**Kick-off: horizontal oscillating-blade foam contour cutter**

Mattress and upholstery makers cut shaped parts from soft foam blocks. Our dealers want a computer-controlled machine for this work that they can install and service themselves. We plan 240 a year.

**Work**
- Block: 2,500 mm long, 1,200 mm wide along the blade and 1,000 mm high, up to 240 kg.
- Feed: up to 100 mm/s, both horizontally and vertically.
- Blade: the trade's toothed blade, 2,300 x 3 x 0.6 mm, with teeth on one edge. It breaks at about 2,200 N. It runs at up to 3,000 strokes a minute and meets about 20 N from the foam.
- The edge must face along any contour and turn at up to 600 degrees a second.
- The finished contour should lie within 0.5 mm.

**Site**
- Supply: 380 V, three phases, 4 kW. Compressed air is at 6 bar.
- The air is full of foam dust, which must not reach bearings or lubricated parts.
- Floor space: 3.8 m wide by 5.8 m long, with the room for all that moves. Height: 2.6 m at most.
- Mass: no more than 1,400 kg with the control cabinet.
- It travels in a standard container, whose door is 2.34 m wide and 2.28 m high. Dealers have a forklift and hand tools.

**Safety**
- Electrical equipment follows IEC 60204-1. An emergency stop must be in reach on both sides of the machine, left and right.
- If power fails at full speed, the blade must not break and nothing may drop. A broken blade must stop the machine.

Our controls group supplies the cabinet and the fence.

We have a general fabrication and machine shop with welding, painting and assembly. Outside firms do casting, moulding, gear cutting, heat treatment, grinding, plating and electronics, and trade distributors supply drives and standard parts.

**Design reasoning**

**What has to move**

The blade must reach every point of a section 2,500 mm long and 1,000 mm high. Either the block travels or the portal does. A travelling portal would save floor length, but its 6 mm box walls alone weigh nearly 500 kg before cut-outs: 1.14 m round, 9.24 m long, 47 kg/m². A deck of about 140 kg with a 240 kg block is lighter, and the cables to the heads then need to follow only the lift. The site allows 5.8 m, so the table moves.

A 2,550 mm deck travels 2,600 mm and sweeps 5,150 mm. A 2,500 mm block clears the blade by 50 mm at each buffer, and by about 30 mm where the limit switches trip. The portal's opening is 2,500 by 1,470 mm, and the deck is 2,000 mm wide. The blade travels 1,180 mm, from 4 mm above the deck to 1,184 mm.

The container settles the joints. With its feet on, the portal would stand 2,262 mm high over its screw heads, which leaves 18 mm under the door. With the feet off it is 2,140 mm and a forklift can handle it. So the feet bolt on with six M12 screws each. The table base passes through the opening, bolts to the lower beam and gets eight bolted legs.

**Keeping the two ends level**

Two lift motors could lose each other after a fault and tilt the blade. I use one motor and a 30 mm shaft through the lower beam, with a 50 mm toothed belt in each column. I estimate 37 kg for each head with its carriage, so the belts lift 726 N. The 750 W servo gives 2.39 N m x 100 x 0.24 = 57 N m through the worm reducer at a creep. The reducer bears 53 N m, which on a 56 mm pitch radius is about 940 N. At 100 mm/s the motor turns at 1,700 rpm. A spring brake holds the load, since I don't trust a worm alone under vibration.

The right head's 20 N m twists 2,770 mm of shaft by 0.009 rad, or 0.5 mm at the belt. That is steady, so the fitter levels the sides by slipping one clamp coupling before he tightens it. The slack coupling would let the right head's 37 kg drop, so a steel block on the right column holds an M10 screw as a prop under that carriage. He stops the lift with the blade 25 mm above its lowest point, and winds the screw up against the carriage before he slackens the coupling. With the sides level, a third of a turn more sets the right head 0.5 mm high for the twist. Once the coupling is tight he winds the screw down and locks it with its nut, 20 mm below the carriage's lowest point.

The table uses the same size of servo with a 20:1 reducer and 30-tooth pulleys: 2.39 x 20 x 0.8 / 0.0382 = 1,000 N, at 500 rpm. Size 20 rails guide both axes.

**Shaking a thin blade without slackening it**

Each head has a crank with a 24 mm throw and a 90 mm rod, driven directly by a 1.1 kW servo at 3,000 rpm. The stroke is 48 mm. The left crank drives the blade. At the right end a 32 mm air piston with an 8 mm rod pulls with 0.6 x π/4 x (32² - 8²) = 452 N.

Could that piston sit in a fixed cylinder and save the right crank? It would then push 754 mm² x 48 mm = 36 cm³ of air in and out 50 times a second, and the pull would swing with it. I put the cylinder inside the right crosshead, which follows the blade. The piston then moves only by the difference between two opposed slider cranks, 2 x (90 - √(90² - 24²)) = 6.5 mm. The price is a second crank that does no net work on the blade, and rings round the crosshead that seal the air over the whole stroke.

After a power cut the cranks may coast out of step by 48 mm either way. The piston has 49 mm ahead of it and 53 mm behind. A spring would have to stay taut over the same range and below 900 N, so it could be no stiffer than about 9 N/mm, and its own coils would shake. Air does it in less room.

The air must also accelerate the blade back. At the outer dead centre that takes 0.024 x 314² x (1 - 24/90) = 1,740 m/s², so the blade, the right holder, its rod and the piston must together stay well under 452 / 1,740 = 0.26 kg. The left crosshead pushes its own rod back. In 7075 aluminium the right-hand parts come to about 0.11 kg with the blade. In steel it would be about 0.23 kg, and only some 50 N would be left to keep the blade taut. Friction takes its share too, and I estimate 160 to 810 N in the blade at full speed, still to be tested.

**Turning the edge**

Steering from one end fails: the blade's torsional stiffness is 79,000 x 0.216 / 2,300 = 7 N mm per radian, so the far end would hardly follow. Each head therefore has a 200 W servo and a 24:96 toothed belt, which give about 2.4 N m at 600 degrees a second. The belt turns a sleeve, and the blade's holder slides through it on flats, in a dry bush of carbon-filled PTFE. Purge air at 0.2 bar leaves through the bush's flutes and is meant to keep crumbs out. The crosshead's rings part it from the crankcase oil.

**Making 240 a year**

The portal is four bent channels closed by flat faces, all laser-cut from 6 mm S235 and welded. Windows and most tapped holes come with the flat blanks. Welding moves the rail seats, so the pads are milled and drilled afterwards. That needs a mill with a reach of over 3 m, or an outside firm that has one. The table base gets welded strips with a milled shoulder in the same way.

The head boxes are milled from 6061. A casting would still need its crankcase, liner seat and six faces machined, and at 480 a year I prefer to avoid the pattern. Crossheads run on PTFE bands in a honed, hard-anodised liner. Crank and wrist pins are case-hardened and ground, because needle cups run directly on them. Bearings, belts, rails, pillow blocks, reducers and servos are trade sizes that dealers can buy.

**Cables, assembly and service**

The heads' motor cables run through the lower beam, up each column, and down an energy chain of 75 mm radius to the carriage. That is 7.5 diameters of the power cable. A terminal box on each head lets a dealer change a motor without rewiring the column.

The fitters bolt on the feet and level the portal, then fit the rails and the prop. Pulley sets go in through side openings, and three front covers give access to the shaft and couplings. Belts and carriages follow, then heads built on the bench, the table base and the deck. The right head slides 20 mm each way on two rods to suit the blade's length. Screws through the column caps tighten the lift belts.

**Check against the brief**

The model below doesn't hold the contour at full resistance, and I won't release the machine before the buyer has answered on it.

- Block: met for length and width, but not for the full height. The blade doesn't reach the lowest 4 mm, and the limit switch trips about 11 mm ahead of the buffer. The deck needs a sacrificial foam sheet more than 15 mm thick, which isn't in the model yet. Deck stiffness under 240 kg is to be tested.
- Feed of 100 mm/s: met on both axes, with the head mass as estimated.
- Strokes and steering speed: the drives' rated speeds reach both. Whether the cranks' friction stays within the 3.5 N m of their servos is to be tested, and so is the life of bands, seals and bush.
- Contour within 0.5 mm: missed at full resistance. With 20 N spread over a 1,200 mm block, the blade bows 20 x (4,600 - 1,200) / (8 x 452) = 19 mm. The controller has to slow down before corners, and what then remains must be measured. More pull is no cure: at the 2,200 N that breaks the blade, it would still bow 4 mm. For a bow of 0.5 mm the resistance must fall to 20 x 0.5 / 19 = 0.5 N. Will the buyer accept so slow a feed in curves, or a wider tolerance there?
- Floor and height: met, at 3.32 by 5.15 m and 2.30 m.
- Container: met with the feet, table base and deck taken off the portal.
- Dealers' work: not shown yet. The table's leads have to be run into the portal again at the site, and a trial with a forklift and hand tools must cover this and the levelling.
- Mass: about 1,170 kg without the cabinet, which leaves 230 kg for it. Both are to be weighed.
- Supply: continuous shaft power is at most 2.2 kW for the cranks, 0.4 for steering, 0.4 for lift and 0.1 for the table, 3.1 kW in all. Whether losses keep it under 4 kW is to be tested. The 452 N takes the full 6 bar of the air supply, so the pull that is left after the check valve and regulator must be worked out.
- Power failure: the lift's brake must hold 726 x 0.056 / 100 = 0.41 N m at the motor, and its rated torque is still to be confirmed. I estimate the blade stays below 900 N. If one crank motor short-circuits, it may see 1,310 N, still under 2,200. Both are to be tested.
- Broken blade: the piston runs back and its magnet should trip a switch, whose face it then passes at 11.5 mm on every turn. The switch's response at full speed is to be tested.
- Emergency stops: met, with one on the back of each column and one on each side of the table base. Full conformity with IEC 60204-1 is to be tested with the cabinet.
- Dust: to be tested. The bush's flutes are only 3 by 1.2 mm, and I want the purge flow checked with the blade at rest, above all on the left head.

Some loose ends are my own choices. Nothing mechanical stops the steering from turning on, so the controller must count turns. A sheave for a counterweight rope is fitted, but no rope is rigged. The floor pads have anchor holes, but I count on the machine standing free. Whether the cranks can make it creep must be worked out before release; if they can, it needs the anchors.

design.py (build123d, millimetres) builds the pieces and their assembly, and ends with product, the parts list, where each made piece names the folder of its shop programs. Its other words: bodies: what moves as one, the first standing still; joins: how the copies of a body hold; joints: a tree, each at 0 in the pose drawn; stops: copies that meet at the end of a range; loops: pins that close a linkage; couples: gears, screws, belts and cables; cables: drawn only; order: each copy with the way it comes from, and how far; show: about six seconds of the product at work; carries: the load of its use; yearly: how many are made in a year; spec: the ratings, loads, sizes and flows of such a product; drives: what moves each axis; tools: tool points with their payload. Part 1 of 5:

FILE: design.py
"""Horizontal oscillating-blade foam contour cutter, 4 kW: portal, lift, two cutting heads and moving table.

x runs along the blade, y through the opening (the portal's face is y = 0), z up.
"""
from collections import defaultdict, namedtuple
from functools import cache
from math import acos, cos, pi, radians, sin, sqrt, tan

from build123d import *


X, Y, Z = Vector(1, 0, 0), Vector(0, 1, 0), Vector(0, 0, 1)
MID, MIN, MAX = Align.CENTER, Align.MIN, Align.MAX
UP, DOWN = (MID, MID, MIN), (MID, MID, MAX)
CUT = Mode.SUBTRACT
BOTH = (-1, 1)
SIDES = {"left": -1, "right": 1}

# ---------------------------------------------------------------- shop standards
PITCH = {3: 0.5, 4: 0.7, 5: 0.8, 6: 1, 8: 1.25, 10: 1.5, 12: 1.75, 14: 2, 16: 2}
CLEAR = {3: 3.4, 4: 4.5, 5: 5.5, 6: 6.6, 8: 9, 10: 11, 12: 13.5, 14: 15.5, 16: 17.5}
LEAD_IN = 0.5  # chamfer at seats, spigots and shaft ends
EDGE_BREAK, SHEET_BREAK = 0.4, 0.3  # chamfer on the cut edges that a hand meets, of plate and of thin sheet
PLAY = 0.04  # running and sliding fits, off the shaft
HARD_COAT = 0.03  # room on a diameter for the hard anodise of a running face
GRIP, GLUE_PLAY = 0.04, 0.05  # press fit of pins; room for retaining compound
CUP_GRIP = 0.03  # R6 eyes of needle cups, which run on h5 pins
SEAT_PLAY, JOURNAL_GRIP, END_PLAY = 0.02, 0.01, 0.2  # H7 seats and k6 journals of ball bearings; each pair has end play between the shoulders of its seats
SET_HOLE, WASHER_T = 8, 1.6  # an M6 screw with a washer in this hole lets a piece be set 1 each way

# A set of like holes. kind: drill, tap, ream or bore; out: the way out of the face; head: a counterbore's (d, depth); sink: a countersink's d
Holes = namedtuple("Holes", "kind d depth points out through pitch head sink", defaults=(Z, True, None, None, None))


def grid(xs, ys, zs):
    return tuple((x, y, z) for x in xs for y in ys for z in zs)


def pair(half, middle=0):
    return (middle - half, middle + half)


def row(count, pitch):
    return [(k - (count - 1) / 2) * pitch for k in range(count)]


def blind(kind, d, depth, points, out=Z, **more):
    return Holes(kind, d, depth, points, out, False, **more)


def pitch_of(holes):
    return holes.pitch or PITCH[holes.d]


def pilot_of(holes):
    """Diameter and depth of the drill that goes ahead of a tap or reamer."""
    if holes.kind == "tap":
        return round(holes.d - pitch_of(holes) + 0.01, 1), holes.depth + 3 * pitch_of(holes)
    return round(holes.d - 0.2, 1), holes.depth + 1


# ---------------------------------------------------------------- portal
PORTAL_W, PORTAL_H, PORTAL_D, PORTAL_Z = 3140, 2120, 250, 170
COLUMN_W, BEAM_H = 320, 325
FACE_T, WALL, BEND_R = 6, 6, 8
OPENING_W = PORTAL_W - 2 * COLUMN_W
COLUMN_X, COLUMN_Z = (PORTAL_W - COLUMN_W) / 2, PORTAL_Z + PORTAL_H / 2
SILL_Z = PORTAL_Z + BEAM_H
LOWER_Z, UPPER_Z = PORTAL_Z + BEAM_H / 2, PORTAL_Z + PORTAL_H - BEAM_H / 2
CHANNEL_D = PORTAL_D - FACE_T
INSIDE_D = CHANNEL_D - WALL
BELT_X, PULLEY_Z = 1385, (384, 2092)
WINDOW_W, WINDOW_H, WINDOW_R = 70, 122, 8
SLOT_W, SLOT_H, SLOT_R = 90, 1468, 15
SHEAVE_X, SHEAVE_WINDOW_W = 1513, 50
TENSION_SLOT = 28
SWITCH_X, SWITCH_Z = 1448, (538, 1930)
PROP_X, PROP_Z, PROP_W, PROP_H, PROP_D, PROP_SCREWS = 1472, 495, 50, 30, 60, grid(pair(16), [0], [0])  # on the right column, below its carriage
COVER_W, COVER_H, COVER_T, COVER_Z, COVER_X = 505, 160, 1.5, 368, row(3, 860)
COVER_LAP, COVER_SCREWS = 20, grid(row(3, 240), pair(70), [0])
HATCH_Z, HATCH_H, HATCH_D = 854, 156, 136  # side openings for the pulley sets, from the column's middle
HATCH_Y, HATCH_SCREWS = 85, grid(pair(65), pair(110), [0])
HATCH_COVER_W, HATCH_COVER_H, HATCH_COVER_T = 168, 244, 2
DUCT_Y, DUCT_Z, DUCT_D, DUCT_H = 150, 990, 130, 90  # cable ways in the inner wall
SERVICE_X, SERVICE_W, SERVICE_H, STOP_X = 1355, 150, 190, 1500  # the energy chain's opening and a stop button, in the back of each column
GLAND_X, GLAND_Z, GLAND_D = (935, 1002, 1069, 1136), 222, 32
REAR_GLAND_X = (-1150, -520, -465)
SOCKET_X, SOCKET_Z, SOCKET_SCREWS = 828, 245, grid(pair(30), pair(28), [0])
SPARE_TAP_AT, LOCK_WASHER_T = (1224, 349), 0.8
EARTH_AT = (1030, 326)  # on the rear wall, in line with the right window and below the shaft
BEACON_Z, BEACON_SCREWS = 2215, [(41 * cos(radians(a)), 41 * sin(radians(a)), 0) for a in (90, 210, 330)]
STOP_SCREWS, GROMMET_D, LEAD_END = grid(pair(42), [0], [0]), 14, 12  # beacon and stop boxes have a neck that lines their cable hole
BOARD_W, BOARD_H, BOARD_T, BOARD_X, BOARD_Z = 210, 60, 1.6, 880, 340
BOARD_SCREWS, BOARD_GAP, BOARD_CORNER = grid(row(3, 99), pair(24), [0]), 12, 3
BOARD_INLET, BOARD_OUTLETS = (SOCKET_X - BOARD_X, -12), [(x, 12) for x in row(9, 20)]
DIAPHRAGM_X, RIB_Z, RIB_D, WIRE_Y = 430, 1350, 125, 226
CORNER = 10  # clears the bends and their welds

# ---------------------------------------------------------------- feet
FOOT_X, FOOT_W, FOOT_L, FOOT_Y = 1430, 145, 990, PORTAL_D / 2
FLANGE_L, FLANGE_T, CHEEK_T = 340, 12, 10
CHEEK_Z, CHEEK_END_H, SOLE_Z = 36, 48, 40
CHEEK_TOP = PORTAL_Z - 2 * FLANGE_T
FOOT_BOLTS = grid(row(3, 52), pair(148), [FLANGE_T])
STUD_Y, PAD_W, PAD_L, PAD_T, ANCHOR_X = 450, 240, 90, 16, 102

# ---------------------------------------------------------------- linear guides, size 20
RAIL_W, RAIL_H, RAIL_PITCH, RAIL_SINK = 20, 17.5, 60, 8.5
BLOCK_W, BLOCK_L, BLOCK_H, BLOCK_SCREWS = 44, 78, 30, grid(pair(18), pair(16), [0])
LIFT_RAIL_L, LIFT_RAIL_Z, RAIL_X = 1580, 1235, pair(120, COLUMN_X)
LIFT_RAIL_HOLES = row(27, RAIL_PITCH)
RAIL_PAD_W, RAIL_PAD_T = 30, 10
BUFFER_D, BUFFER_L = 25, 30

# ---------------------------------------------------------------- belt drives, HTD 8M
BELT_W, BELT_T, BELT_PITCH, PITCH_LINE = 50, 2.2, 8, 0.686
LIFT_TEETH, TABLE_TEETH, LIFT_RATIO, TABLE_RATIO = 44, 30, 100, 20
LIFT_R, TABLE_R = (teeth * BELT_PITCH / (2 * pi) - PITCH_LINE for teeth in (LIFT_TEETH, TABLE_TEETH))
PILLOW_H, PILLOW_BOLTS, PILLOW_X, PILLOW_RING = 42.9, pair(33), 65, (-15.9, 22.2)  # UCPA206
SHAFT_D, SHAFT_Y = 30, FACE_T + PILLOW_H
SHAFT_END, COUPLING_AT, REDUCER_AT, REDUCER_BORE = 92, 345, 195, 25  # along a shaft, from its pulley
KEY_W, KEY_H, KEY_DEPTH, KEY_L, COUPLING_KEY_L = 8, 7, 4, 50, 32  # DIN 6885
COUPLING_D, COUPLING_L, COUPLING_SCREWS = 56, 84, grid([0], pair(21), (-31, -11, 11, 31))
REDUCER_W, WORM_AT, REDUCER_FACE, REDUCER_PILOT = 85, 50, 80, 70  # size 50 worm reducer
REDUCER_SCREWS, REDUCER_PLATE_T = grid(pair(30), pair(30), [0]), 10
CLAMP_W, CLAMP_L, CLAMP_SCREWS = 80, 100, grid(pair(32), pair(40), [0])
LIFT_JAW_T, TABLE_JAW_T, GROOVE_D, GROOVE_DEPTH = 56, 10, 5, 3.4
GROOVES = row(12, BELT_PITCH)  # six teeth of each end of a belt
JAW_BACK_Y = SHAFT_Y - LIFT_R + LIFT_JAW_T
PILLOW_R, HOOK_T, HOOK_X, HOOK_Y = 41, 15, (-14, 62), (-59, 66)  # the hooks that draw the upper pillow blocks up, from the shaft's axis

# ---------------------------------------------------------------- energy chains, one in each column between the inner wall and the belt
CHAIN_X, CHAIN_W, CHAIN_H, CHAIN_R, CHAIN_STRAIGHT = 1310, 52, 28, 75, 685
CHAIN_END_L, CHAIN_FLOOR, CHAIN_CHEEK, CHAIN_SCREWS = 60, 4, 7, grid([0], pair(15), [0])
ARM_T, ARM_H, ARM_X, ARM_SCREWS = 12, 50, (CHAIN_X - CHAIN_W / 2 - BELT_X, 30), grid(pair(18), [0], [0])
CHAIN_Y = (JAW_BACK_Y + ARM_T + CHAIN_H / 2, PORTAL_D - ARM_T - CHAIN_H / 2)  # the moving leg and the fixed one

# ---------------------------------------------------------------- carriage and head; the head's origin is on the crank's axis and the blade's line, x outward
BLADE_L, BLADE_W, BLADE_T, BLADE_TOOTH = 2300, 3, 0.6, 6
BLADE_Y, BLADE_Z, CRANK_X = -130, 795, 1505
LIFT_RANGE = (-100, 1080)
PLATE_W, PLATE_H, PLATE_T, PLATE_BLOCKS = 320, 300, 15, pair(105)
PLATE_X = COLUMN_X - CRANK_X
PLATE_Y = -BLADE_Y - RAIL_PAD_T - BLOCK_H - PLATE_T
LIFT_SEAT_T = SHAFT_Y - LIFT_R + RAIL_PAD_T + BLOCK_H
LOOM_X, LOOM_Z = (-155, -87), 66
FLAG_Z = (-160, 55)
FLAG_PLATE_X, FLAG_PLATE_Z, FLAG_PLATE_W, FLAG_PLATE_H, FLAG_PLATE_T, FLAG_SCREWS = 1456, -180, 72, 100, 5, grid(pair(24), [40], [0])
GUIDE_D, GUIDE_Y, GUIDE_Z = 16, 60, 120
SUPPORT_T, SUPPORT_H, SUPPORT_D, SUPPORT_SCREWS = 18, 48, 30, pair(16)
SUPPORT_X = pair((PLATE_W - SUPPORT_T) / 2, PLATE_X)
BAR_T, BAR_D, BAR_L, BAR_X, BAR_SCREWS = 20, 24, 288, (-203, 5), pair(72)
SLIT, PINCH_Z = 2, 135.5  # supports and slide bars are slit, and screws draw them shut on the rods
BOX_X, BOX_Y, BOX_H = (-213, 77), (-60, 48), 184
CASE_D, CASE_FLOOR, SLIDE_D = 110, 12, 40  # crankcase and crosshead bore
LINER_X, LINER_STEP_X, LINER_D, LINER_TAIL_D, LINER_NOSE_D = (-266, -58), -78, 46, 43, 44
POCKET_X, POCKET_Z, POCKET_DEPTH, POCKET_R = (-180, -65), (34, 82), 58, 12
BYPASS_Y, BYPASS_D, BYPASS_DEPTH, AIR_X, AIR_D = -47, 16, 8, -149, 4.2
BREAK_X, BREAK_Y = -90, -LINER_D / 2 - 0.5  # the face of the blade-break switch
OILER_X = 30
THROW, ROD_CENTRES = 24, 90
CONROD_T, BIG_END, SMALL_END, BIG_CUP, SMALL_CUP = 16, 36, 25, (20, 26, 16), (12, 18, 12)
WEB_Y, WEB_T, WEB_R = -9, 24, 52
MOTOR_Y, MOTOR_SCREWS, MOTOR_SHAFT = -104, grid(pair(46), pair(46), [0]), 19
# The two cranks can disagree by a whole stroke either way. The piston has room for that, and behind it for the blade's stretch too
CYLINDER_D, CYLINDER_FLOOR, BUMPER_T, PISTON_L = 32, 15, 2, 10
PISTON_AHEAD, PISTON_BACK = 2 * THROW + 1, 2 * THROW + 5
PISTON_Z = CYLINDER_FLOOR + BUMPER_T + PISTON_BACK + PISTON_L  # its front face, and the swivel collar's, from the wrist pin
TAIL, EYE_ROOM, EYE_ROOM_R, EYE_ROOM_DEPTH = 12, (33, CONROD_T + 0.2), 4.2, 13
ROD_D, ROD_THREAD, SPRING_PIN_L = 8, (6, 1), 14
ROD_SEAT, HOLDER_PIN = 185, 57  # from the blade's end
HOLDER_D, HOLDER_W, HOLDER_H, HOLDER_L, SOCKET_L, TONGUE_L, TONGUE_END = 18, 17, 12, 67, 20, 18, 3
JAW_L, JAW_W, JAW_T, JAW_SCREWS = 16, 16, 3, grid([-TONGUE_L / 2], pair(4.2), [0])
BLADE_WAY_W, BLADE_WAY_DEPTH = BLADE_W + 0.05, 0.4
HOUSING_T, LID_T, HOUSING_Y, HOUSING_H, HOUSING_R = 48, 18, (-132, 58), 120, 8
STEER_TEETH, STEER_PITCH, STEER_CENTRES, STEER_BELT_X = (96, 24), 3, 95.8, -241  # at these centres a belt of 384 is taut
STEER_R = [teeth * STEER_PITCH / (2 * pi) - 0.381 for teeth in STEER_TEETH]
BELT_ROOM_R, BELT_ROOM_DEPTH, SLEEVE_BEARING = (51, 28), 30, (55, 72, 9)
HOUSING_SCREWS, LID_SCREWS = grid((40, -50), pair(51), [0]), grid([-120], pair(48), [0])
HOUSING_DOWELS, STEER_SCREWS = grid([-28], pair(53), [0]), grid(pair(24.75, -STEER_CENTRES), pair(24.75), [0])
# Two ISO 2338 dowels stand out of each face of the housing. In the box and in the lid, one sits in a reamed hole,
# and the other in a slot that points at it and takes up the scatter of their distance
DOWEL_D, DOWEL_DEPTH, DOWEL_SLOT_L = 6, 9, 8
ROUND_DOWEL, SLOT_DOWEL = HOUSING_DOWELS
NOSE_X, HOME_X = -330, -255
FAN_Y, FAN_SCREWS, FAN_PLATE_Y, FAN_PLATE_H, FAN_PLATE_T = -130, grid(pair(52.5), pair(52.5), [0]), (-196, 30), 126, 6
FAN_PLATE_SCREWS = grid((15, -40), pair(45), [0])
TERMINAL_X, TERMINAL_SCREWS = sum(LOOM_X) / 2, pair(14)

TABLE_TRAVEL, TABLE_X, TABLE_RUN, BASE_Y = 2600, 600, 3960, BLADE_Y
OVERRUN = 20  # the rails run on beyond the blocks' travel while a buffer gives
TABLE_RAIL_L = TABLE_RUN + 2 * OVERRUN
TABLE_RAIL_HOLES = row(66, RAIL_PITCH)
STRIP_L, STRIP_T, STRIP_SHOULDER = TABLE_RUN / 2, 8, 3  # two strips under each rail
Tube = namedtuple("Tube", "w h wall r length")
BASE_BEAM = Tube(60, 80, 6, 9, TABLE_RUN + 2 * BUFFER_L)
BASE_TIE = Tube(60, 50, 4, 6, 2 * TABLE_X - BASE_BEAM.w)
BASE_TOP, TIE_Z, LEG_Y = SILL_Z + BASE_BEAM.h, 547, (-1725, -650, 650, 1725)
LEG = Tube(80, 80, 4, 8, 410)
LEG_PLATE_T, LEG_SOLE_T, LEG_TOP_L, LEG_SCREWS = 10, 16, 150, grid(pair(14), pair(58), [0])
END_W, END_H, END_T = 2 * TABLE_X + BASE_BEAM.w, 108, 10
TABLE_BELT_X, TABLE_SHAFT_Z, TABLE_BUFFER_Z = 445, 550, 590
STAND_OFF, JACKS = 7, pair(16)  # jack screws push the front pillow blocks 5 to 9 off their plate, which tightens the belts
TABLE_SHAFT_Y = (BASE_Y - BASE_BEAM.length / 2 - END_T - STAND_OFF - PILLOW_H, BASE_Y + BASE_BEAM.length / 2 + END_T + PILLOW_H)
GUARD_L, GUARD_D, GUARD_T, GUARD_R, GUARD_LAP, GUARD_SCREWS = 1120, 120, 1.5, 2, 8, row(3, 545)
BRACKET_SCREWS, BRACKET_Y = grid((-230, -110), pair(20, -15), [0]), (-248, 62)
TAB_W, TAB_L, TAB_T, TAB_SCREWS = 60, 160, 12, pair(55)
STOP_ARM, STOP_ARM_Y, STOP_ARM_X = BASE_TIE._replace(length=560), -480, 1140
DECK_W, DECK_L, DECK_Y, PANEL_T, MAT_T = 2000, 2550, BASE_Y + TABLE_TRAVEL / 2, 12, 1  # at half travel the blade is over the deck's middle
DECK_PAD_T, HANGER_T = 25, 8  # the pads lift the deck more than a finger's 25 clear of the base's ends and guards
RAIL_Z = BASE_TOP + STRIP_T
DECK_Z = RAIL_Z + BLOCK_H + DECK_PAD_T
RUNNER, DECK_EDGE = Tube(80, 40, 3, 5, DECK_L), Tube(40, 40, 3, 5, DECK_L)
DECK_TIE = Tube(40, 40, 3, 5, 2 * TABLE_X - RUNNER.w)
DECK_ARM = Tube(40, 40, 3, 5, DECK_W / 2 - TABLE_X - RUNNER.w / 2 - DECK_EDGE.w)
DECK_BLOCKS = pair((TABLE_RUN - TABLE_TRAVEL - BLOCK_L) / 2)
PANEL_L = DECK_L / 3
DECK_TIE_Y = sorted([0, *pair(PANEL_L / 2), *pair(840), *pair((DECK_L - DECK_TIE.w) / 2)])
RUNNER_BOLT = 28  # the panels' bolts pass close by a runner's outer wall, which bears their pull
PANEL_SCREW_X, PANEL_SCREW_Y = (*pair(TABLE_X + RUNNER_BOLT), *pair((DECK_W - DECK_EDGE.w) / 2)), pair(350)
DECK_PAD_W, DECK_PAD_L, SWITCH_FLAG = 60, 70, DECK_TIE._replace(length=50)
DOG_W, DOG_L, DOG_Z = 30, 50, TABLE_BUFFER_Z - 10  # a dog is welded to the side of each faced deck pad, below the pad's seam, and meets a buffer
DOG_X, DOG_Y = TABLE_X - (DECK_PAD_W + DOG_W) / 2, pair((TABLE_RUN - TABLE_TRAVEL - DOG_W) / 2)
TABLE_SEAT_T = DECK_Z - HANGER_T - TABLE_SHAFT_Z - TABLE_R


# ================================================================ features that many pieces share
def facing(point, out):
    """A place whose z axis points out of a face."""
    return Plane(origin=point, z_dir=out).location


def on_top(points, z, x=0, y=0):
    return [(p[0] + x, p[1] + y, z) for p in points]


def across_x(points, x):
    """A pattern (u, v) laid on a face that is square to x, as (x, u, v)."""
    return [(x, p[0], p[1]) for p in points]


def across_y(points, y, x=0, z=0):
    return [(p[0] + x, y, p[1] + z) for p in points]


def drill(*sets):
    """Cuts sets of holes into the part that is being built."""
    for holes in sets:
        with Locations(*[facing(point, holes.out) for point in holes.points]):
            Cylinder(holes.d / 2, holes.depth, align=DOWN, mode=CUT)
            if holes.kind in ("tap", "ream") and not holes.through:
                d, depth = pilot_of(holes)
                Cylinder(d / 2, depth, align=DOWN, mode=CUT)
            if holes.head:
                Cylinder(holes.head[0] / 2, holes.head[1], align=DOWN, mode=CUT)
            if holes.sink:
                Cone(holes.d / 2, holes.sink / 2, (holes.sink - holes.d) / 2, align=DOWN, mode=CUT)


def stepped(steps, inside=False, edge=LEAD_IN, square=()):
    """The (radius, z) outline of steps (d, from, to), with a chamfer on each edge that stands out, but for the shoulders whose z is in `square`."""
    way, line = (-1 if inside else 1), []
    for k, (d, start, end) in enumerate(steps):
        for z, other, inward in ((start, k - 1, 1), (end, k + 1, -1)):
            proud = not 0 <= other < len(steps) or way * (d - steps[other][0]) > 2 * edge
            corner = [(d / 2 - way * edge, z), (d / 2, z + inward * edge)] if proud and edge and d and z not in square else [(d / 2, z)]
            line += corner[::inward]
    return line


Turned = namedtuple("Turned", "outside inside grooves inner_grooves square", defaults=((), (), (), ()))


def turn(shape, edge=LEAD_IN):
    """Revolves a turned shape about z, into the part that is being built."""
    outside = stepped(shape.outside, edge=edge, square=shape.square)
    inside = stepped(shape.inside, True, edge) if shape.inside else [(0, outside[0][1]), (0, outside[-1][1])]
    with BuildSketch(Plane.XZ) as half:
        Polygon(*outside, *inside[::-1], align=None)
        reach = max(r for r, _ in outside)
        for d, start, end in shape.grooves:
            with Locations((d / 2, start)):
                Rectangle(reach, end - start, align=MIN, mode=CUT)
        for d, start, end in shape.inner_grooves:
            with Locations((0, start)):
                Rectangle(d / 2, end - start, align=MIN, mode=CUT)
    revolve(half.sketch, Axis.Z)


def turned(shape, *holes, edge=LEAD_IN):
    with BuildPart() as piece:
        turn(shape, edge)
        drill(*holes)
    return piece.part


def plate(width, length, thickness, *holes, corner=0, edge=0):
    with BuildPart() as piece:
        with BuildSketch():
            RectangleRounded(width, length, corner) if corner else Rectangle(width, length)
        extrude(amount=thickness)
        if edge:
            chamfer(piece.edges().group_by(Axis.Z)[-1], edge)
        drill(*holes)
    return piece.part


def tube(size, *holes, edge=0):
    """A length of rectangular hollow section along x, centred; ends that stay open are chamfered inside and out."""
    with BuildPart() as piece:
        with BuildSketch(Plane.YZ):
            RectangleRounded(size.w, size.h, size.r)
            RectangleRounded(size.w - 2 * size.wall, size.h - 2 * size.wall, size.r - size.wall, mode=CUT)
        extrude(amount=size.length / 2, both=True)
        if edge:
            chamfer(piece.edges().filter_by(Plane.YZ), edge)
        drill(*holes)
    return piece.part


def link_outline(r0, r1, span):
    """Two circles, at x = 0 and x = span, and the tangents that join them."""
    way = 1 if span > 0 else -1
    lean = acos((r0 - r1) / abs(span))
    c, s = way * cos(lean), sin(lean)
    with BuildSketch() as outline:
        with BuildLine():
            ThreePointArc((r0 * c, r0 * s), (-way * r0, 0), (r0 * c, -r0 * s))
            Line((r0 * c, -r0 * s), (span + r1 * c, -r1 * s))
            ThreePointArc((span + r1 * c, -r1 * s), (span + way * r1, 0), (span + r1 * c, r1 * s))
            Line((span + r1 * c, r1 * s), (r0 * c, r0 * s))
        make_face()
    return outline.sketch


def block(xs, ys, zs, mode=Mode.ADD):
    """A box between two values on each axis."""
    with Locations((min(xs), min(ys), min(zs))):
        Box(abs(xs[1] - xs[0]), abs(ys[1] - ys[0]), abs(zs[1] - zs[0]), align=MIN, mode=mode)


def post(d, length, point=(0, 0, 0), way=Z, mode=Mode.ADD):
    """A cylinder that starts at a point."""
    with Locations(facing(point, way)):
        Cylinder(d / 2, length, align=UP, mode=mode)


def hexagon(flats, start, end, mode=Mode.ADD):
    with BuildSketch(Plane.XY.offset(start)) as section:
        RegularPolygon(flats / 2, 6, major_radius=False)
    extrude(section.sketch, amount=end - start, mode=mode)


# ================================================================ portal: faces of 6 plate welded on bent channels, seams ground flush
LIMIT_TAPS = Holes("tap", 18, FACE_T, grid([COLUMN_X - SWITCH_X], [z - COLUMN_Z for z in SWITCH_Z], [FACE_T]), pitch=1)
PROP_TAPS = Holes("tap", 8, FACE_T, on_top(PROP_SCREWS, FACE_T, PROP_X - COLUMN_X, PROP_Z - COLUMN_Z))


def column_face(side, *holes):
    belt = side * (BELT_X - COLUMN_X)
    with BuildPart() as face:
        with BuildSketch():
            Rectangle(COLUMN_W, PORTAL_H)
            with Locations((belt, 0)):
                RectangleRounded(SLOT_W, SLOT_H, SLOT_R, mode=CUT)
            with Locations(*[(belt, z - COLUMN_Z) for z in PULLEY_Z]):
                RectangleRounded(WINDOW_W, WINDOW_H, WINDOW_R, mode=CUT)
            if side > 0:
                with Locations((SHEAVE_X - COLUMN_X, PULLEY_Z[1] - COLUMN_Z)):
                    RectangleRounded(SHEAVE_WINDOW_W, WINDOW_H, WINDOW_R, mode=CUT)
        extrude(amount=FACE_T)
        chamfer(face.edges().group_by(Axis.Z)[-1], EDGE_BREAK)
        with BuildSketch():
            with Locations(*[(belt, z - COLUMN_Z) for z in PULLEY_Z]):
                with Locations(*grid(pair(PILLOW_X), PILLOW_BOLTS, [0])):
                    SlotOverall(TENSION_SLOT, CLEAR[14], rotation=90)
        extrude(amount=FACE_T, mode=CUT)
        drill(*holes)
    return face.part


def make_left_column_face():
    return column_face(-1, LIMIT_TAPS)


def make_right_column_face():
    return column_face(1, PROP_TAPS)


COVER_TAPS = Holes("tap", 5, FACE_T, [p for x in COVER_X for p in on_top(COVER_SCREWS, FACE_T, x, COVER_Z - LOWER_Z)])
SOCKET_TAPS = Holes("tap", 5, FACE_T, on_top(SOCKET_SCREWS, FACE_T, SOCKET_X, SOCKET_Z - LOWER_Z))
SPARE_TAP = Holes("tap", 8, FACE_T, [(SPARE_TAP_AT[0], SPARE_TAP_AT[1] - LOWER_Z, FACE_T)])  # a screw closes it
GLAND_TAPS = Holes("tap", GLAND_D, FACE_T, grid(GLAND_X, [GLAND_Z - LOWER_Z], [FACE_T]), pitch=1.5)
BEACON_TAPS = Holes("tap", 4, FACE_T, on_top(BEACON_SCREWS, FACE_T, 0, BEACON_Z - UPPER_Z))


def beam_face(*holes):  # its ends are welded to the columns' faces, and stay square
    with BuildPart() as face:
        Box(OPENING_W, BEAM_H, FACE_T, align=UP)
        chamfer(face.edges().filter_by(Axis.X).group_by(Axis.Z)[-1], EDGE_BREAK)
        drill(*holes)
    return face.part


def make_lower_beam_face():
    blank = beam_face()
    with BuildPart() as face:
        add(blank)
        with BuildSketch():
            with Locations(*[(x, COVER_Z - LOWER_Z) for x in COVER_X]):
                RectangleRounded(COVER_W - 2 * COVER_LAP, COVER_H - 2 * COVER_LAP, 10)
            with Locations((SOCKET_X, SOCKET_Z - LOWER_Z)):
                Circle(20)
        extrude(amount=FACE_T, mode=CUT)
        drill(COVER_TAPS, SOCKET_TAPS, SPARE_TAP, GLAND_TAPS)
    return face.part


def make_upper_beam_face():
    return beam_face(Holes("drill", GROMMET_D, FACE_T, [(0, BEACON_Z - UPPER_Z, FACE_T)]), BEACON_TAPS)


def channel(width, length, depth=CHANNEL_D, wall=WALL, radius=BEND_R):
    """A U along x; its back lies on z = 0."""
    with BuildSketch(Plane.YZ) as section:
        Rectangle(width, depth, align=(MID, MIN))
        fillet(section.vertices().group_by(Axis.Y)[0], radius + wall)
        with Locations((0, wall)):
            RectangleRounded(width - 2 * wall, 2 * depth, radius, align=(MID, MIN), mode=CUT)
    extrude(section.sketch, amount=length / 2, both=True)


def outer_rims(piece, width):
    """The edges round the outside of both ends of a portal's channel."""
    return piece.edges().filter_by(Plane.YZ).filter_by(lambda e: abs(e.center().Y) > (width - WALL) / 2 + 1 or e.center().Z < WALL - 1)


HATCH_TAPS = Holes("tap", 6, WALL, [(x + v, COLUMN_W / 2, PORTAL_D - HATCH_Y - u) for x in pair(HATCH_Z) for u, v, _ in HATCH_SCREWS], Y)
STOP_TAPS = Holes("tap", 5, WALL, on_top(STOP_SCREWS, 0, 0, STOP_X - COLUMN_X), -Z)
SERVICE_TAPS = Holes("tap", 6, WALL, [(v, SERVICE_X - COLUMN_X + u, 0) for u, v, _ in HATCH_SCREWS], -Z)
REAR_GLAND_TAPS = Holes("tap", GLAND_D, WALL, grid(REAR_GLAND_X, [GLAND_Z - LOWER_Z], [0]), -Z, pitch=1.5)
EARTH_TAP = Holes("tap", 8, WALL, [(EARTH_AT[0], EARTH_AT[1] - LOWER_Z, 0)], -Z)
BOARD_TAPS = Holes("tap", 4, WALL, on_top(BOARD_SCREWS, 0, BOARD_X, BOARD_Z - LOWER_Z), -Z)
TAB_X = TABLE_X + (BASE_BEAM.w + TAB_W) / 2
TAB_TAPS = Holes("tap", 6, WALL, grid(pair(TAB_X), [BEAM_H / 2], [PORTAL_D / 2 + y for y in TAB_SCREWS]), Y)


def make_column_channel():  # alike at both ends, so that it serves either side; +y is its outer wall
    with BuildPart() as column:
        channel(COLUMN_W, PORTAL_H)
        chamfer(outer_rims(column, COLUMN_W), EDGE_BREAK)
        with BuildSketch(Plane.XZ):
            with Locations(*[(x, CHANNEL_D) for x in pair(HATCH_Z)]):
                RectangleRounded(HATCH_H, 2 * HATCH_D, 12)
        extrude(amount=COLUMN_W, both=True, mode=CUT)
        with BuildSketch(Plane.XZ):
            with Locations(*[(x, PORTAL_D - DUCT_Y) for x in pair(DUCT_Z)]):
                RectangleRounded(DUCT_H, DUCT_D, 15)
        extrude(amount=COLUMN_W, mode=CUT)
        with BuildSketch():
            with Locations((0, SERVICE_X - COLUMN_X)):
                RectangleRounded(SERVICE_H, SERVICE_W, 8)
        extrude(amount=WALL, mode=CUT)
        drill(Holes("drill", GROMMET_D, WALL, [(0, STOP_X - COLUMN_X, 0)], -Z), HATCH_TAPS, STOP_TAPS, SERVICE_TAPS)
    return column.part


def make_lower_beam_channel():
    with BuildPart() as beam:
        channel(BEAM_H, OPENING_W)
        chamfer(outer_rims(beam, BEAM_H), EDGE_BREAK)
        drill(REAR_GLAND_TAPS, EARTH_TAP, BOARD_TAPS, TAB_TAPS)
    return beam.part


def make_upper_beam_channel():
    with BuildPart() as beam:
        channel(BEAM_H, OPENING_W)
        chamfer(outer_rims(beam, BEAM_H), EDGE_BREAK)
    return beam.part


def bulkhead(width, depth):
    """The outline of a plate that stands in a channel; the face is at y = 0."""
    with BuildSketch() as outline:
        with Locations((0, INSIDE_D)):
            Rectangle(width - 2 * WALL, depth, align=(MID, MAX))
        fillet(outline.vertices().group_by(Axis.Y)[-1], CORNER)
    return outline.sketch


def make_column_cap():  # the upper one takes the two screws that tighten the belt
    with BuildPart() as cap:
        extrude(bulkhead(COLUMN_W, INSIDE_D), amount=WALL)
        drill(Holes("drill", CLEAR[8], WALL, grid(pair(PILLOW_X, BELT_X - COLUMN_X), [SHAFT_Y - FACE_T], [WALL])))
    return cap.part


BUFFER_Y = 32
BUFFER_TAP = Holes("tap", 6, WALL, [(BELT_X - COLUMN_X, BUFFER_Y - FACE_T, WALL)])


def make_column_diaphragm():  # carries a buffer, and lets the belt, the energy chain and the looms through
    outline = bulkhead(COLUMN_W, INSIDE_D)
    with BuildPart() as diaphragm:
        with BuildSketch():
            add(outline)
            with Locations((BELT_X - COLUMN_X, SHAFT_Y + LIFT_R - FACE_T)):
                RectangleRounded(BELT_W + 12, 28, 6, mode=CUT)
            with Locations((CHAIN_X - COLUMN_X, INSIDE_D)):
                RectangleRounded(CHAIN_W + 14, 2 * (PORTAL_D - WALL - JAW_BACK_Y), 8, mode=CUT)
            with Locations((35, 180)):
                RectangleRounded(180, 86, 15, mode=CUT)
        extrude(amount=WALL)
        drill(BUFFER_TAP)
    return diaphragm.part


def make_column_rib():  # the leads from above are tied in its slot
    outline = bulkhead(COLUMN_W, RIB_D)
    with BuildPart() as rib:
        with BuildSketch():
            add(outline)
            with Locations((0, WIRE_Y - FACE_T - 5)):
                SlotOverall(220, 32, mode=CUT)
        extrude(amount=WALL)
    return rib.part


def make_beam_diaphragm():
    outline = bulkhead(BEAM_H, INSIDE_D)
    with BuildPart() as diaphragm:
        with BuildSketch():
            add(outline)
            with Locations((0, 18)):
                RectangleRounded(BEAM_H - 70, INSIDE_D - 44, 20, align=(MID, MIN), mode=CUT)
        extrude(amount=WALL)
    return diaphragm.part


RAIL_PAD_TAPS = Holes("tap", 5, RAIL_PAD_T, grid(LIFT_RAIL_HOLES, [0], [RAIL_PAD_T]))


def make_rail_pad():
    return plate(LIFT_RAIL_L, RAIL_PAD_W, RAIL_PAD_T, RAIL_PAD_TAPS)


def make_access_cover():
    return plate(COVER_W, COVER_H, COVER_T, Holes("drill", CLEAR[5], COVER_T, on_top(COVER_SCREWS, COVER_T)), corner=4, edge=SHEET_BREAK)


def make_hatch_cover():
    return plate(HATCH_COVER_W, HATCH_COVER_H, HATCH_COVER_T, Holes("drill", CLEAR[6], HATCH_COVER_T, on_top(HATCH_SCREWS, HATCH_COVER_T)), corner=8)


CHAIN_HATCH_TAPS = Holes("tap", 6, WALL, on_top(ARM_SCREWS, WALL, BELT_X - SERVICE_X))
ARM_HOLES = (Holes("drill", CLEAR[6], ARM_T, on_top(ARM_SCREWS, ARM_T)), Holes("tap", 5, ARM_T, on_top(CHAIN_SCREWS, ARM_T, CHAIN_X - BELT_X)))


def make_chain_hatch():  # it carries the chain's fixed end; with the carriage at half height, the moving end lies behind it too
    return plate(HATCH_COVER_W, HATCH_COVER_H, WALL, Holes("drill", CLEAR[6], WALL, on_top(HATCH_SCREWS, WALL)), CHAIN_HATCH_TAPS, corner=8)


def make_chain_arm():  # one on the hatch and one on the belt's jaw; the looms are tied to it
    with BuildPart() as arm:
        with BuildSketch():
            with Locations((sum(ARM_X) / 2, 0)):
                RectangleRounded(ARM_X[1] - ARM_X[0], ARM_H, 6)
        extrude(amount=ARM_T)
        drill(*ARM_HOLES)
    return arm.part


# ================================================================ feet
FOOT_TAPS = Holes("tap", 12, FLANGE_T, FOOT_BOLTS)
PAD_HOLES = (Holes("tap", 16, PAD_T, [(0, 0, PAD_T)]), Holes("drill", CLEAR[16], PAD_T, grid(pair(ANCHOR_X), [0], [PAD_T])))
SOLE_W, RIB_H = FOOT_W - 2 * CHEEK_T, CHEEK_TOP - SOLE_Z - FLANGE_T


def make_foot_flange():
    return plate(FOOT_W, FLANGE_L, FLANGE_T, Holes("drill", CLEAR[12], FLANGE_T, FOOT_BOLTS), corner=4, edge=EDGE_BREAK)


def make_foot_top():
    return plate(FOOT_W, FLANGE_L, FLANGE_T, FOOT_TAPS, corner=4)


def make_foot_cheek():
    with BuildPart() as cheek:
        with BuildSketch():
            half = [(FOOT_L / 2, 0), (FOOT_L / 2, CHEEK_END_H), (FLANGE_L / 2, CHEEK_TOP - CHEEK_Z)]
            Polygon(*half, *[(-x, y) for x, y in half[::-1]], align=None)
        extrude(amount=CHEEK_T)
        chamfer(cheek.edges().filter_by(Plane.XY), EDGE_BREAK)
    return cheek.part


def make_foot_sole():  # its sides are welded to the cheeks, and stay square
    with BuildPart() as sole:
        Box(SOLE_W, FOOT_L, FLANGE_T, align=UP)
        chamfer(sole.edges().filter_by(Axis.X), EDGE_BREAK)
        drill(Holes("drill", CLEAR[16], FLANGE_T, grid([0], pair(STUD_Y), [FLANGE_T])))
    return sole.part


def make_foot_rib():
    return plate(SOLE_W, RIB_H, CHEEK_T)


def make_floor_pad():  # two holes beside the foot take M16 anchors
    return plate(PAD_W, PAD_L, PAD_T, *PAD_HOLES, corner=10)


# ================================================================ belt drives; a shaft lies along z with its pulley at 0 and its keyways toward +x
Shaft = namedtuple("Shaft", "steps keyways")  # a keyway: (the shaft's d, its middle, its length)
PULLEY_KEYWAY = (SHAFT_D, 0, KEY_L)
COUPLING_KEY_AT = COUPLING_L / 4 + 1
COUPLING_KEYWAY = (SHAFT_D, COUPLING_KEY_AT - COUPLING_AT, COUPLING_KEY_L)
IDLER_SHAFT = Shaft([(SHAFT_D, -SHAFT_END, SHAFT_END)], [PULLEY_KEYWAY])
SHEAVE_W, SHEAVE_D, SHEAVE_AT = 36, 110, SHEAVE_X - BELT_X
SHEAVE_SHAFT = Shaft([(SHAFT_D, -SHAFT_END, SHEAVE_AT + SHEAVE_W / 2 + 2)], [PULLEY_KEYWAY])
PULLEY_SHAFT = Shaft([(SHAFT_D, 1 - COUPLING_AT, SHAFT_END)], [PULLEY_KEYWAY, COUPLING_KEYWAY])
DRIVE_SHAFT = Shaft([(SHAFT_D, 1 - COUPLING_AT, REDUCER_AT - 5), (REDUCER_BORE, REDUCER_AT - 5, REDUCER_AT + REDUCER_W)],
                    [PULLEY_KEYWAY, COUPLING_KEYWAY, (REDUCER_BORE, REDUCER_AT + REDUCER_W / 2, KEY_L)])


def cross_shaft(belt_x):  # its right end has no key: the two sides are set level, and the coupling then clamps it
    end = belt_x - COUPLING_AT
    return Shaft([(SHAFT_D, 1 - end, end - 1)], [(SHAFT_D, COUPLING_KEY_AT - end, COUPLING_KEY_L)])


LIFT_CROSS_SHAFT, TABLE_CROSS_SHAFT = cross_shaft(BELT_X), cross_shaft(TABLE_BELT_X)


def keyed_shaft(size, edge=LEAD_IN):
    with BuildPart() as shaft:
        turn(Turned(size.steps), edge)
        for d, middle, length in size.keyways:
            with BuildSketch(Plane.YZ.offset(d / 2 - KEY_DEPTH)) as keyway:
                with Locations((0, middle)):
                    SlotOverall(length, KEY_W, rotation=90)
            extrude(keyway.sketch, amount=KEY_H, mode=CUT)
    return shaft.part


def make_idler_shaft():
    return keyed_shaft(IDLER_SHAFT)


def make_sheave_shaft():
    return keyed_shaft(SHEAVE_SHAFT)


def make_pulley_shaft():
    return keyed_shaft(PULLEY_SHAFT)


def make_drive_shaft():
    return keyed_shaft(DRIVE_SHAFT)


def make_lift_cross_shaft():  # the split couplings close over it from the side
    return keyed_shaft(LIFT_CROSS_SHAFT, edge=0)


def make_table_cross_shaft():
    return keyed_shaft(TABLE_CROSS_SHAFT, edge=0)


SHEAVE_GROOVE_D = 96
SHEAVE = Turned([(SHEAVE_D, -SHEAVE_W / 2, SHEAVE_W / 2)], [(SHAFT_D + 0.1, -SHEAVE_W / 2, SHEAVE_W / 2)], [(SHEAVE_GROOVE_D, -6, 6)])
SHEAVE_TAP = Holes("tap", 8, (SHEAVE_GROOVE_D - SHAFT_D) / 2 + 1, [(SHEAVE_GROOVE_D / 2, 0, 0)], X)


def make_sheave():  # for the rope of a counterweight, which is not rigged
    return turned(SHEAVE, SHEAVE_TAP)


HOOK_GAP = (-PILLOW_R, PILLOW_R + 3)
HOOK_TAP = Holes("tap", 8, HOOK_Y[1] - HOOK_GAP[1], [(0, HOOK_Y[1], HOOK_T / 2)], Y)


def make_tension_hook():  # its toe lies under a pillow block, and a screw through the column's cap draws it up
    with BuildPart() as hook:
        with BuildSketch():
            with Locations((sum(HOOK_X) / 2, sum(HOOK_Y) / 2)):
                RectangleRounded(HOOK_X[1] - HOOK_X[0], HOOK_Y[1] - HOOK_Y[0], 8)
            with Locations((0, sum(HOOK_GAP) / 2)):
                RectangleRounded(2 * HOOK_GAP[1], HOOK_GAP[1] - HOOK_GAP[0], 25, mode=CUT)
        extrude(amount=HOOK_T)
        drill(HOOK_TAP)
    return hook.part


PILOT_AT = (SHAFT_Y - HATCH_Y, PULLEY_Z[0] - COLUMN_Z + HATCH_Z)
REDUCER_PLATE_HOLES, BRACKET_HOLES = (
    (Holes("drill", SET_HOLE, REDUCER_PLATE_T, on_top(screws, REDUCER_PLATE_T)), Holes("drill", CLEAR[8], REDUCER_PLATE_T, on_top(REDUCER_SCREWS, REDUCER_PLATE_T, *pilot)))
    for screws, pilot in ((HATCH_SCREWS, PILOT_AT), (BRACKET_SCREWS, (0, 0))))


def make_reducer_plate():
    pilot = Holes("drill", REDUCER_PILOT + 0.3, REDUCER_PLATE_T, [(*PILOT_AT, REDUCER_PLATE_T)])
    return plate(HATCH_COVER_W, HATCH_COVER_H, REDUCER_PLATE_T, pilot, *REDUCER_PLATE_HOLES, corner=8)


def make_reducer_bracket():
    with BuildPart() as bracket:
        with BuildSketch():
            with Locations((sum(BRACKET_Y) / 2, 0)):
                RectangleRounded(BRACKET_Y[1] - BRACKET_Y[0], 104, 8)
            Circle((REDUCER_PILOT + 0.3) / 2, mode=CUT)
        extrude(amount=REDUCER_PLATE_T)
        chamfer(bracket.edges().filter_by(Plane.XY), EDGE_BREAK)
        drill(*BRACKET_HOLES)
    return bracket.part


BELT_WAY_W = BELT_W + 1


def seat_holes(thickness):
    return Holes("drill", CLEAR[6], thickness, on_top(CLAMP_SCREWS, thickness))


def jaw_holes(thickness):
    points = on_top(CLAMP_SCREWS, thickness)
    return blind("tap", 6, 16, points) if thickness > 30 else Holes("tap", 6, thickness, points)


def belt_seat(thickness):  # the belt's back lies in its way
    with BuildPart() as seat:
        Box(CLAMP_W, CLAMP_L, thickness, align=UP)
        block(pair(BELT_WAY_W / 2), pair(CLAMP_L), (thickness - BELT_T, thickness), CUT)
        drill(seat_holes(thickness))
    return seat.part


def belt_jaw(thickness, *holes):  # its grooves take the belt's teeth
    with BuildPart() as jaw:
        Box(CLAMP_W, CLAMP_L, thickness, align=UP)
        with BuildSketch(Plane.XY.offset(thickness)) as teeth:
            with Locations(*[(0, y) for y in GROOVES]):
                SlotCenterToCenter(BELT_W, GROOVE_D)
        extrude(teeth.sketch, amount=-GROOVE_DEPTH, mode=CUT)
        drill(jaw_holes(thickness), *holes)
    return jaw.part


def make_lift_belt_seat():
    return belt_seat(LIFT_SEAT_T)


def make_table_belt_seat():
    return belt_seat(TABLE_SEAT_T)


JAW_ARM_TAPS = blind("tap", 6, 16, ARM_SCREWS, -Z)


def make_lift_belt_jaw():  # it reaches into the column, where it meets the buffers and carries the energy chain
    return belt_jaw(LIFT_JAW_T, JAW_ARM_TAPS)


def make_table_belt_jaw():
    return belt_jaw(TABLE_JAW_T)


# ================================================================ carriage and head: alike above and below the blade, so that each piece serves either side
PLATE_BLOCK_HOLES = Holes("drill", CLEAR[5], PLATE_T, [(x - COLUMN_X + v, z + u, PLATE_T) for x in RAIL_X for z in PLATE_BLOCKS for u, v, _ in BLOCK_SCREWS],
                          head=(10, 4.5))
PLATE_CLAMP_HOLES = Holes("drill", CLEAR[6], PLATE_T, on_top(CLAMP_SCREWS, PLATE_T, BELT_X - COLUMN_X), head=(11, 6.5))
PLATE_LOOM_HOLES = Holes("tap", 25, PLATE_T, grid([x - PLATE_X for x in LOOM_X], pair(LOOM_Z), [PLATE_T]), pitch=1.5)
PLATE_SUPPORT_TAPS = Holes("tap", 6, PLATE_T, [(x - PLATE_X, z + u, PLATE_T) for x in SUPPORT_X for z in pair(GUIDE_Z) for u in SUPPORT_SCREWS])
PLATE_FLAG_TAPS = (Holes("tap", 10, PLATE_T, [(SWITCH_X - COLUMN_X, -FLAG_Z[1], PLATE_T)]),
                   Holes("tap", 5, PLATE_T, [(FLAG_PLATE_X - COLUMN_X + u, -FLAG_PLATE_Z - v, PLATE_T) for u, v, _ in FLAG_SCREWS]))
PLATE_HOLES = (PLATE_BLOCK_HOLES, PLATE_CLAMP_HOLES, PLATE_LOOM_HOLES, PLATE_SUPPORT_TAPS, *PLATE_FLAG_TAPS)
FLAG_PLATE_HOLES = (Holes("drill", CLEAR[5], FLAG_PLATE_T, on_top(FLAG_SCREWS, FLAG_PLATE_T)),
                    Holes("tap", 10, FLAG_PLATE_T, [(FLAG_PLATE_X - SWITCH_X, FLAG_Z[0] - FLAG_PLATE_Z, FLAG_PLATE_T)]))


def carriage_outline():
    with BuildSketch() as outline:
        RectangleRounded(PLATE_W, PLATE_H, 3)
    return outline.sketch


def make_carriage_plate():
    with BuildPart() as carriage:
        extrude(carriage_outline(), amount=PLATE_T)
        chamfer(carriage.edges().filter_by(Plane.XY), EDGE_BREAK)
        drill(*PLATE_HOLES)
    return carriage.part


def make_lift_flag():  # hangs below the left carriage, shields the lower limit switch and carries the bolt that trips it
    return plate(FLAG_PLATE_W, FLAG_PLATE_H, FLAG_PLATE_T, *FLAG_PLATE_HOLES, corner=4)


PROP_OUT = RAIL_PAD_T + BLOCK_H + PLATE_T / 2  # its screw stands under the middle of the carriage plate
PROP_HOLES = (Holes("drill", CLEAR[8], PROP_D, on_top(PROP_SCREWS, PROP_D)), Holes("tap", 10, PROP_H, [(0, PROP_H / 2, PROP_OUT)], Y))


def make_carriage_prop():  # its screw is wound up under the right carriage before the lift's coupling is slackened, and sets that side level
    return plate(PROP_W, PROP_H, PROP_D, *PROP_HOLES, edge=EDGE_BREAK)


GUIDE_ROD = Turned([(GUIDE_D - PLAY, -PLATE_W / 2, PLATE_W / 2)])
SUPPORT_BORE_Z = PLATE_Y - GUIDE_Y
SUPPORT_HOLES = (Holes("ream", GUIDE_D, SUPPORT_T, [(SUPPORT_T / 2, 0, SUPPORT_BORE_Z)], X, sink=GUIDE_D + 1),
                 Holes("drill", CLEAR[6], SUPPORT_D, grid([0], SUPPORT_SCREWS, [SUPPORT_D])))
BAR_HOLES = (Holes("ream", GUIDE_D, BAR_T, grid([BAR_T / 2], pair(GUIDE_Z), [BAR_D / 2]), X, sink=GUIDE_D + 1),
             Holes("drill", CLEAR[8], BAR_D, grid([0], BAR_SCREWS, [BAR_D]), head=(14, 9)),
             Holes("tap", 6, (BAR_D - SLIT) / 2, grid([0], pair(PINCH_Z), [BAR_D])),
             Holes("drill", CLEAR[6], (BAR_D - SLIT) / 2, grid([0], pair(PINCH_Z), [0]), -Z))


def make_guide_rod():
    return turned(GUIDE_ROD)

def make_rod_support():  # one of its two screws draws the slit shut
    with BuildPart() as support:
        Box(SUPPORT_T, SUPPORT_H, SUPPORT_D, align=UP)
        block(pair(SUPPORT_T), (0, SUPPORT_H), pair(SLIT / 2, SUPPORT_BORE_Z), CUT)
        drill(*SUPPORT_HOLES)
    return support.part


def make_slide_bar():
    """The right head slides 20 each way on the rods to suit the blade's length. With both cranks at outer dead centre and the air off,
    it is drawn outward until the piston is felt to meet the gland."""
    with BuildPart() as bar:
        Box(BAR_T, BAR_L, BAR_D, align=UP)
        for end in BOTH:
            block(pair(BAR_T), (end * GUIDE_Z, end * BAR_L), pair(SLIT / 2, BAR_D / 2), CUT)
        drill(*BAR_HOLES)
    return bar.part


BOX_END = Plane.YZ.offset(BOX_X[0])  # the face that takes the steering housing
CRANKCASE = blind("drill", CASE_D, CASE_FLOOR - BOX_Y[0], [(0, BOX_Y[0], 0)], -Y, sink=CASE_D + 1)
LINER_SEAT = blind("bore", LINER_D, LINER_STEP_X - BOX_X[0], [(BOX_X[0], 0, 0)], -X, sink=LINER_D + 2)
LINER_WAY = blind("drill", LINER_TAIL_D, LINER_X[1] + 10 - BOX_X[0], [(BOX_X[0], 0, 0)], -X)
# The plug's hole is in line with the crank pin at its inner dead centre. A mandrel through it holds the big end, and leads the hollow pin into it
MANDREL_TAP = Holes("tap", 24, BOX_Y[1] - CASE_FLOOR, [(-THROW, BOX_Y[1], 0)], Y, pitch=1.5)
BREAK_TAP = Holes("tap", 8, 1 - BOX_Y[0] - LINER_D / 2, [(BREAK_X, BOX_Y[0], 0)], -Y, pitch=1)
OIL_TAPS = [blind("tap", 10, 11, [(OILER_X, 0, end * BOX_H / 2)], end * Z, pitch=1) for end in BOTH]
BOX_HOLES = (
    blind("tap", 8, 17, across_y(MOTOR_SCREWS, BOX_Y[0]), -Y),
    blind("tap", 4, 12, grid([TERMINAL_X + x for x in TERMINAL_SCREWS], [BOX_Y[0]], pair(LOOM_Z)), -Y),
    Holes("drill", 22, BOX_Y[1] - BOX_Y[0] - POCKET_DEPTH, grid(LOOM_X, [BOX_Y[0]], pair(LOOM_Z)), -Y, sink=23),
    Holes("drill", 8, BOX_Y[1] - BOX_Y[0] - POCKET_DEPTH, across_y(CLAMP_SCREWS, BOX_Y[0], BELT_X - CRANK_X), -Y),  # a key reaches the belt's clamp through these
    Holes("drill", AIR_D, BOX_Y[1] - LINER_D / 2 + 1, [(AIR_X, BOX_Y[1], 0)], Y),  # this port stays between the crosshead's rings over the whole stroke
    blind("tap", 5, 7, [(AIR_X, BOX_Y[1], 0)], Y),
    blind("tap", 8, 18, grid(BAR_X, [BOX_Y[1]], BAR_SCREWS), Y),
    blind("tap", 6, 19, across_x(HOUSING_SCREWS, BOX_X[0]), -X),
    blind("ream", DOWEL_D, DOWEL_DEPTH, across_x([ROUND_DOWEL], BOX_X[0]), -X),
    blind("tap", 6, 14, across_x(FAN_PLATE_SCREWS, BOX_X[1]), X),
    *[Holes("drill", 7, BOX_H / 2 - 20, [(OILER_X, 0, end * BOX_H / 2)], end * Z) for end in BOTH],
    *OIL_TAPS, MANDREL_TAP, BREAK_TAP)


def box_pockets():
    with BuildSketch(Plane.XZ.offset(-BOX_Y[1])) as pockets:
        with Locations(*[(sum(POCKET_X) / 2, end * sum(POCKET_Z) / 2) for end in BOTH]):
            RectangleRounded(POCKET_X[1] - POCKET_X[0], POCKET_Z[1] - POCKET_Z[0], POCKET_R)
    return pockets.sketch


def bypass_mouth():  # joins the room ahead of the crosshead to the steering belt's room, so that it breathes clean purge air
    with BuildSketch(BOX_END) as mouth:
        with Locations((BYPASS_Y / 2, 0)):
            SlotCenterToCenter(-BYPASS_Y, BYPASS_D + 2)
    return mouth.sketch


def dowel_slot(face=Plane.XY):
    with BuildSketch(face) as slot:
        with Locations(SLOT_DOWEL):
            SlotOverall(DOWEL_SLOT_L, DOWEL_D + PLAY, rotation=90)
    return slot.sketch


def box_outline():
    with BuildSketch(Plane.XZ.offset(-BOX_Y[1])) as outline:
        with Locations((sum(BOX_X) / 2, 0)):
            Rectangle(BOX_X[1] - BOX_X[0], BOX_H)
        chamfer(outline.vertices(), EDGE_BREAK)
    return outline.sketch


def make_head_box():
    with BuildPart() as box:
        extrude(box_outline(), amount=BOX_Y[1] - BOX_Y[0])
        chamfer(box.edges().filter_by(Plane.XZ), EDGE_BREAK)
        extrude(dowel_slot(BOX_END), amount=DOWEL_DEPTH, mode=CUT)
        extrude(box_pockets(), amount=POCKET_DEPTH, mode=CUT)
        extrude(bypass_mouth(), amount=BYPASS_DEPTH, mode=CUT)
        drill(CRANKCASE, LINER_WAY, LINER_SEAT, *BOX_HOLES)
    return box.part


# The liner lies along z from its end in the crankcase.
LINER_Z = [LINER_X[1] - x for x in (LINER_STEP_X, BOX_X[0], LINER_X[0])]
LINER = Turned([(LINER_TAIL_D - 2 * GLUE_PLAY, 0, LINER_Z[0]), (LINER_D - GLUE_PLAY, *LINER_Z[:2]), (LINER_NOSE_D, *LINER_Z[1:])],
               [(SLIDE_D + HARD_COAT, 0, LINER_Z[2])], [(LINER_NOSE_D, *pair(3, LINER_X[1] - AIR_X))])
LINER_PORT = Holes("drill", AIR_D, (LINER_NOSE_D - SLIDE_D) / 2 + 1, [(0, LINER_NOSE_D / 2, LINER_X[1] - AIR_X)], Y)


def make_liner():  # the crosshead's bore, which runs on into the steering sleeve; a groove leads the air round to its port
    return turned(LINER, LINER_PORT)


# The crank's pieces lie along z, which points at the motor
CRANK_BEARINGS, CRANK_BEARING_Z = {6207: (35, 72, 17), 6206: (30, 62, 16)}, (WEB_T + 4, 70)
NEAR, FAR = CRANK_BEARINGS.values()
NEAR_END, CRANK_CLIP_Z = CRANK_BEARING_Z[0] + NEAR[2], CRANK_BEARING_Z[1] + FAR[2]
CRANK_END, COVER_SEAT, COVER_FACE, COVER_D, COVER_BORE = CRANK_CLIP_Z + 4.5, WEB_Y - BOX_Y[0], WEB_Y - MOTOR_Y, 150, 54
CRANK = Turned([(2 * WEB_R, 0, WEB_T), (42, WEB_T, CRANK_BEARING_Z[0]), (NEAR[0] + JOURNAL_GRIP, CRANK_BEARING_Z[0], NEAR_END),
                (NEAR[0] - 0.2, NEAR_END, CRANK_BEARING_Z[1]), (FAR[0] + JOURNAL_GRIP, CRANK_BEARING_Z[1], CRANK_END)],
               [(MOTOR_SHAFT, 0, CRANK_END)], [(28.6, CRANK_CLIP_Z, CRANK_CLIP_Z + 1.6)])
CRANK_PIN_L, WRIST_PIN_L = 38, 32
CRANK_PIN = Turned([(BIG_CUP[0], 0, CRANK_PIN_L)], [(12, 0, CRANK_PIN_L)])
WRIST_PIN = Turned([(SMALL_CUP[0], 0, WRIST_PIN_L)], [(7, 0, WRIST_PIN_L)])
CRANK_PIN_HOLES = (Holes("drill", 10, CRANK_BEARING_Z[0], [(THROW, 0, 0)], -Z),
                   blind("ream", BIG_CUP[0] - GRIP, CRANK_PIN_L + 2 * WEB_Y, [(THROW, 0, 0)], -Z, sink=BIG_CUP[0] + 1))
CRANK_SCREW_Z = 62
CRANK_TAP = Holes("tap", 5, 9, [(0, NEAR[0] / 2, CRANK_SCREW_Z)], Y)
MOTOR_KEY, MOTOR_KEYWAY = 6, MOTOR_SHAFT / 2 + 2.8
BALANCE_R, BALANCE_ANGLE = 36, 52
BALANCE_HOLES = Holes("drill", 25, WEB_T, grid([BALANCE_R * cos(radians(BALANCE_ANGLE))], pair(BALANCE_R * sin(radians(BALANCE_ANGLE))), [0]), -Z)
CRANK_COVER = Turned([(CASE_D - 2 * PLAY, CRANK_BEARING_Z[0], COVER_SEAT), (COVER_D, COVER_SEAT, COVER_FACE)],
                     [(NEAR[1] + SEAT_PLAY, CRANK_BEARING_Z[0], NEAR_END), (COVER_BORE, NEAR_END, CRANK_BEARING_Z[1] - END_PLAY),
                      (FAR[1] + SEAT_PLAY, CRANK_BEARING_Z[1] - END_PLAY, COVER_FACE - 4), (95, COVER_FACE - 4, COVER_FACE)])
CRANK_COVER_HOLES = Holes("drill", CLEAR[8], COVER_FACE - COVER_SEAT, on_top(MOTOR_SCREWS, COVER_FACE))
KEY_WAY_IN = Holes("drill", 8, (COVER_D - COVER_BORE) / 2 + 1, [(0, COVER_D / 2, CRANK_SCREW_Z)], Y)  # lets a key reach the crank's set screw


def make_crank():
    """Its web is the flywheel. Two holes offset the pin, the big end and a third of the sliding mass; more would shake the carriage up and down on its belt."""
    with BuildPart() as crank:
        turn(CRANK)
        block((0, -MOTOR_KEYWAY), pair(MOTOR_KEY / 2), (0, CRANK_END), CUT)
        drill(*CRANK_PIN_HOLES, BALANCE_HOLES, CRANK_TAP)
    return crank.part


def make_crank_pin():  # case-hardened and ground to h5
    return turned(CRANK_PIN)


def make_wrist_pin():  # case-hardened and ground to h5
    return turned(WRIST_PIN)


def make_crank_cover():  # carries the crank's bearings and centres the motor
    return turned(CRANK_COVER, CRANK_COVER_HOLES, KEY_WAY_IN)
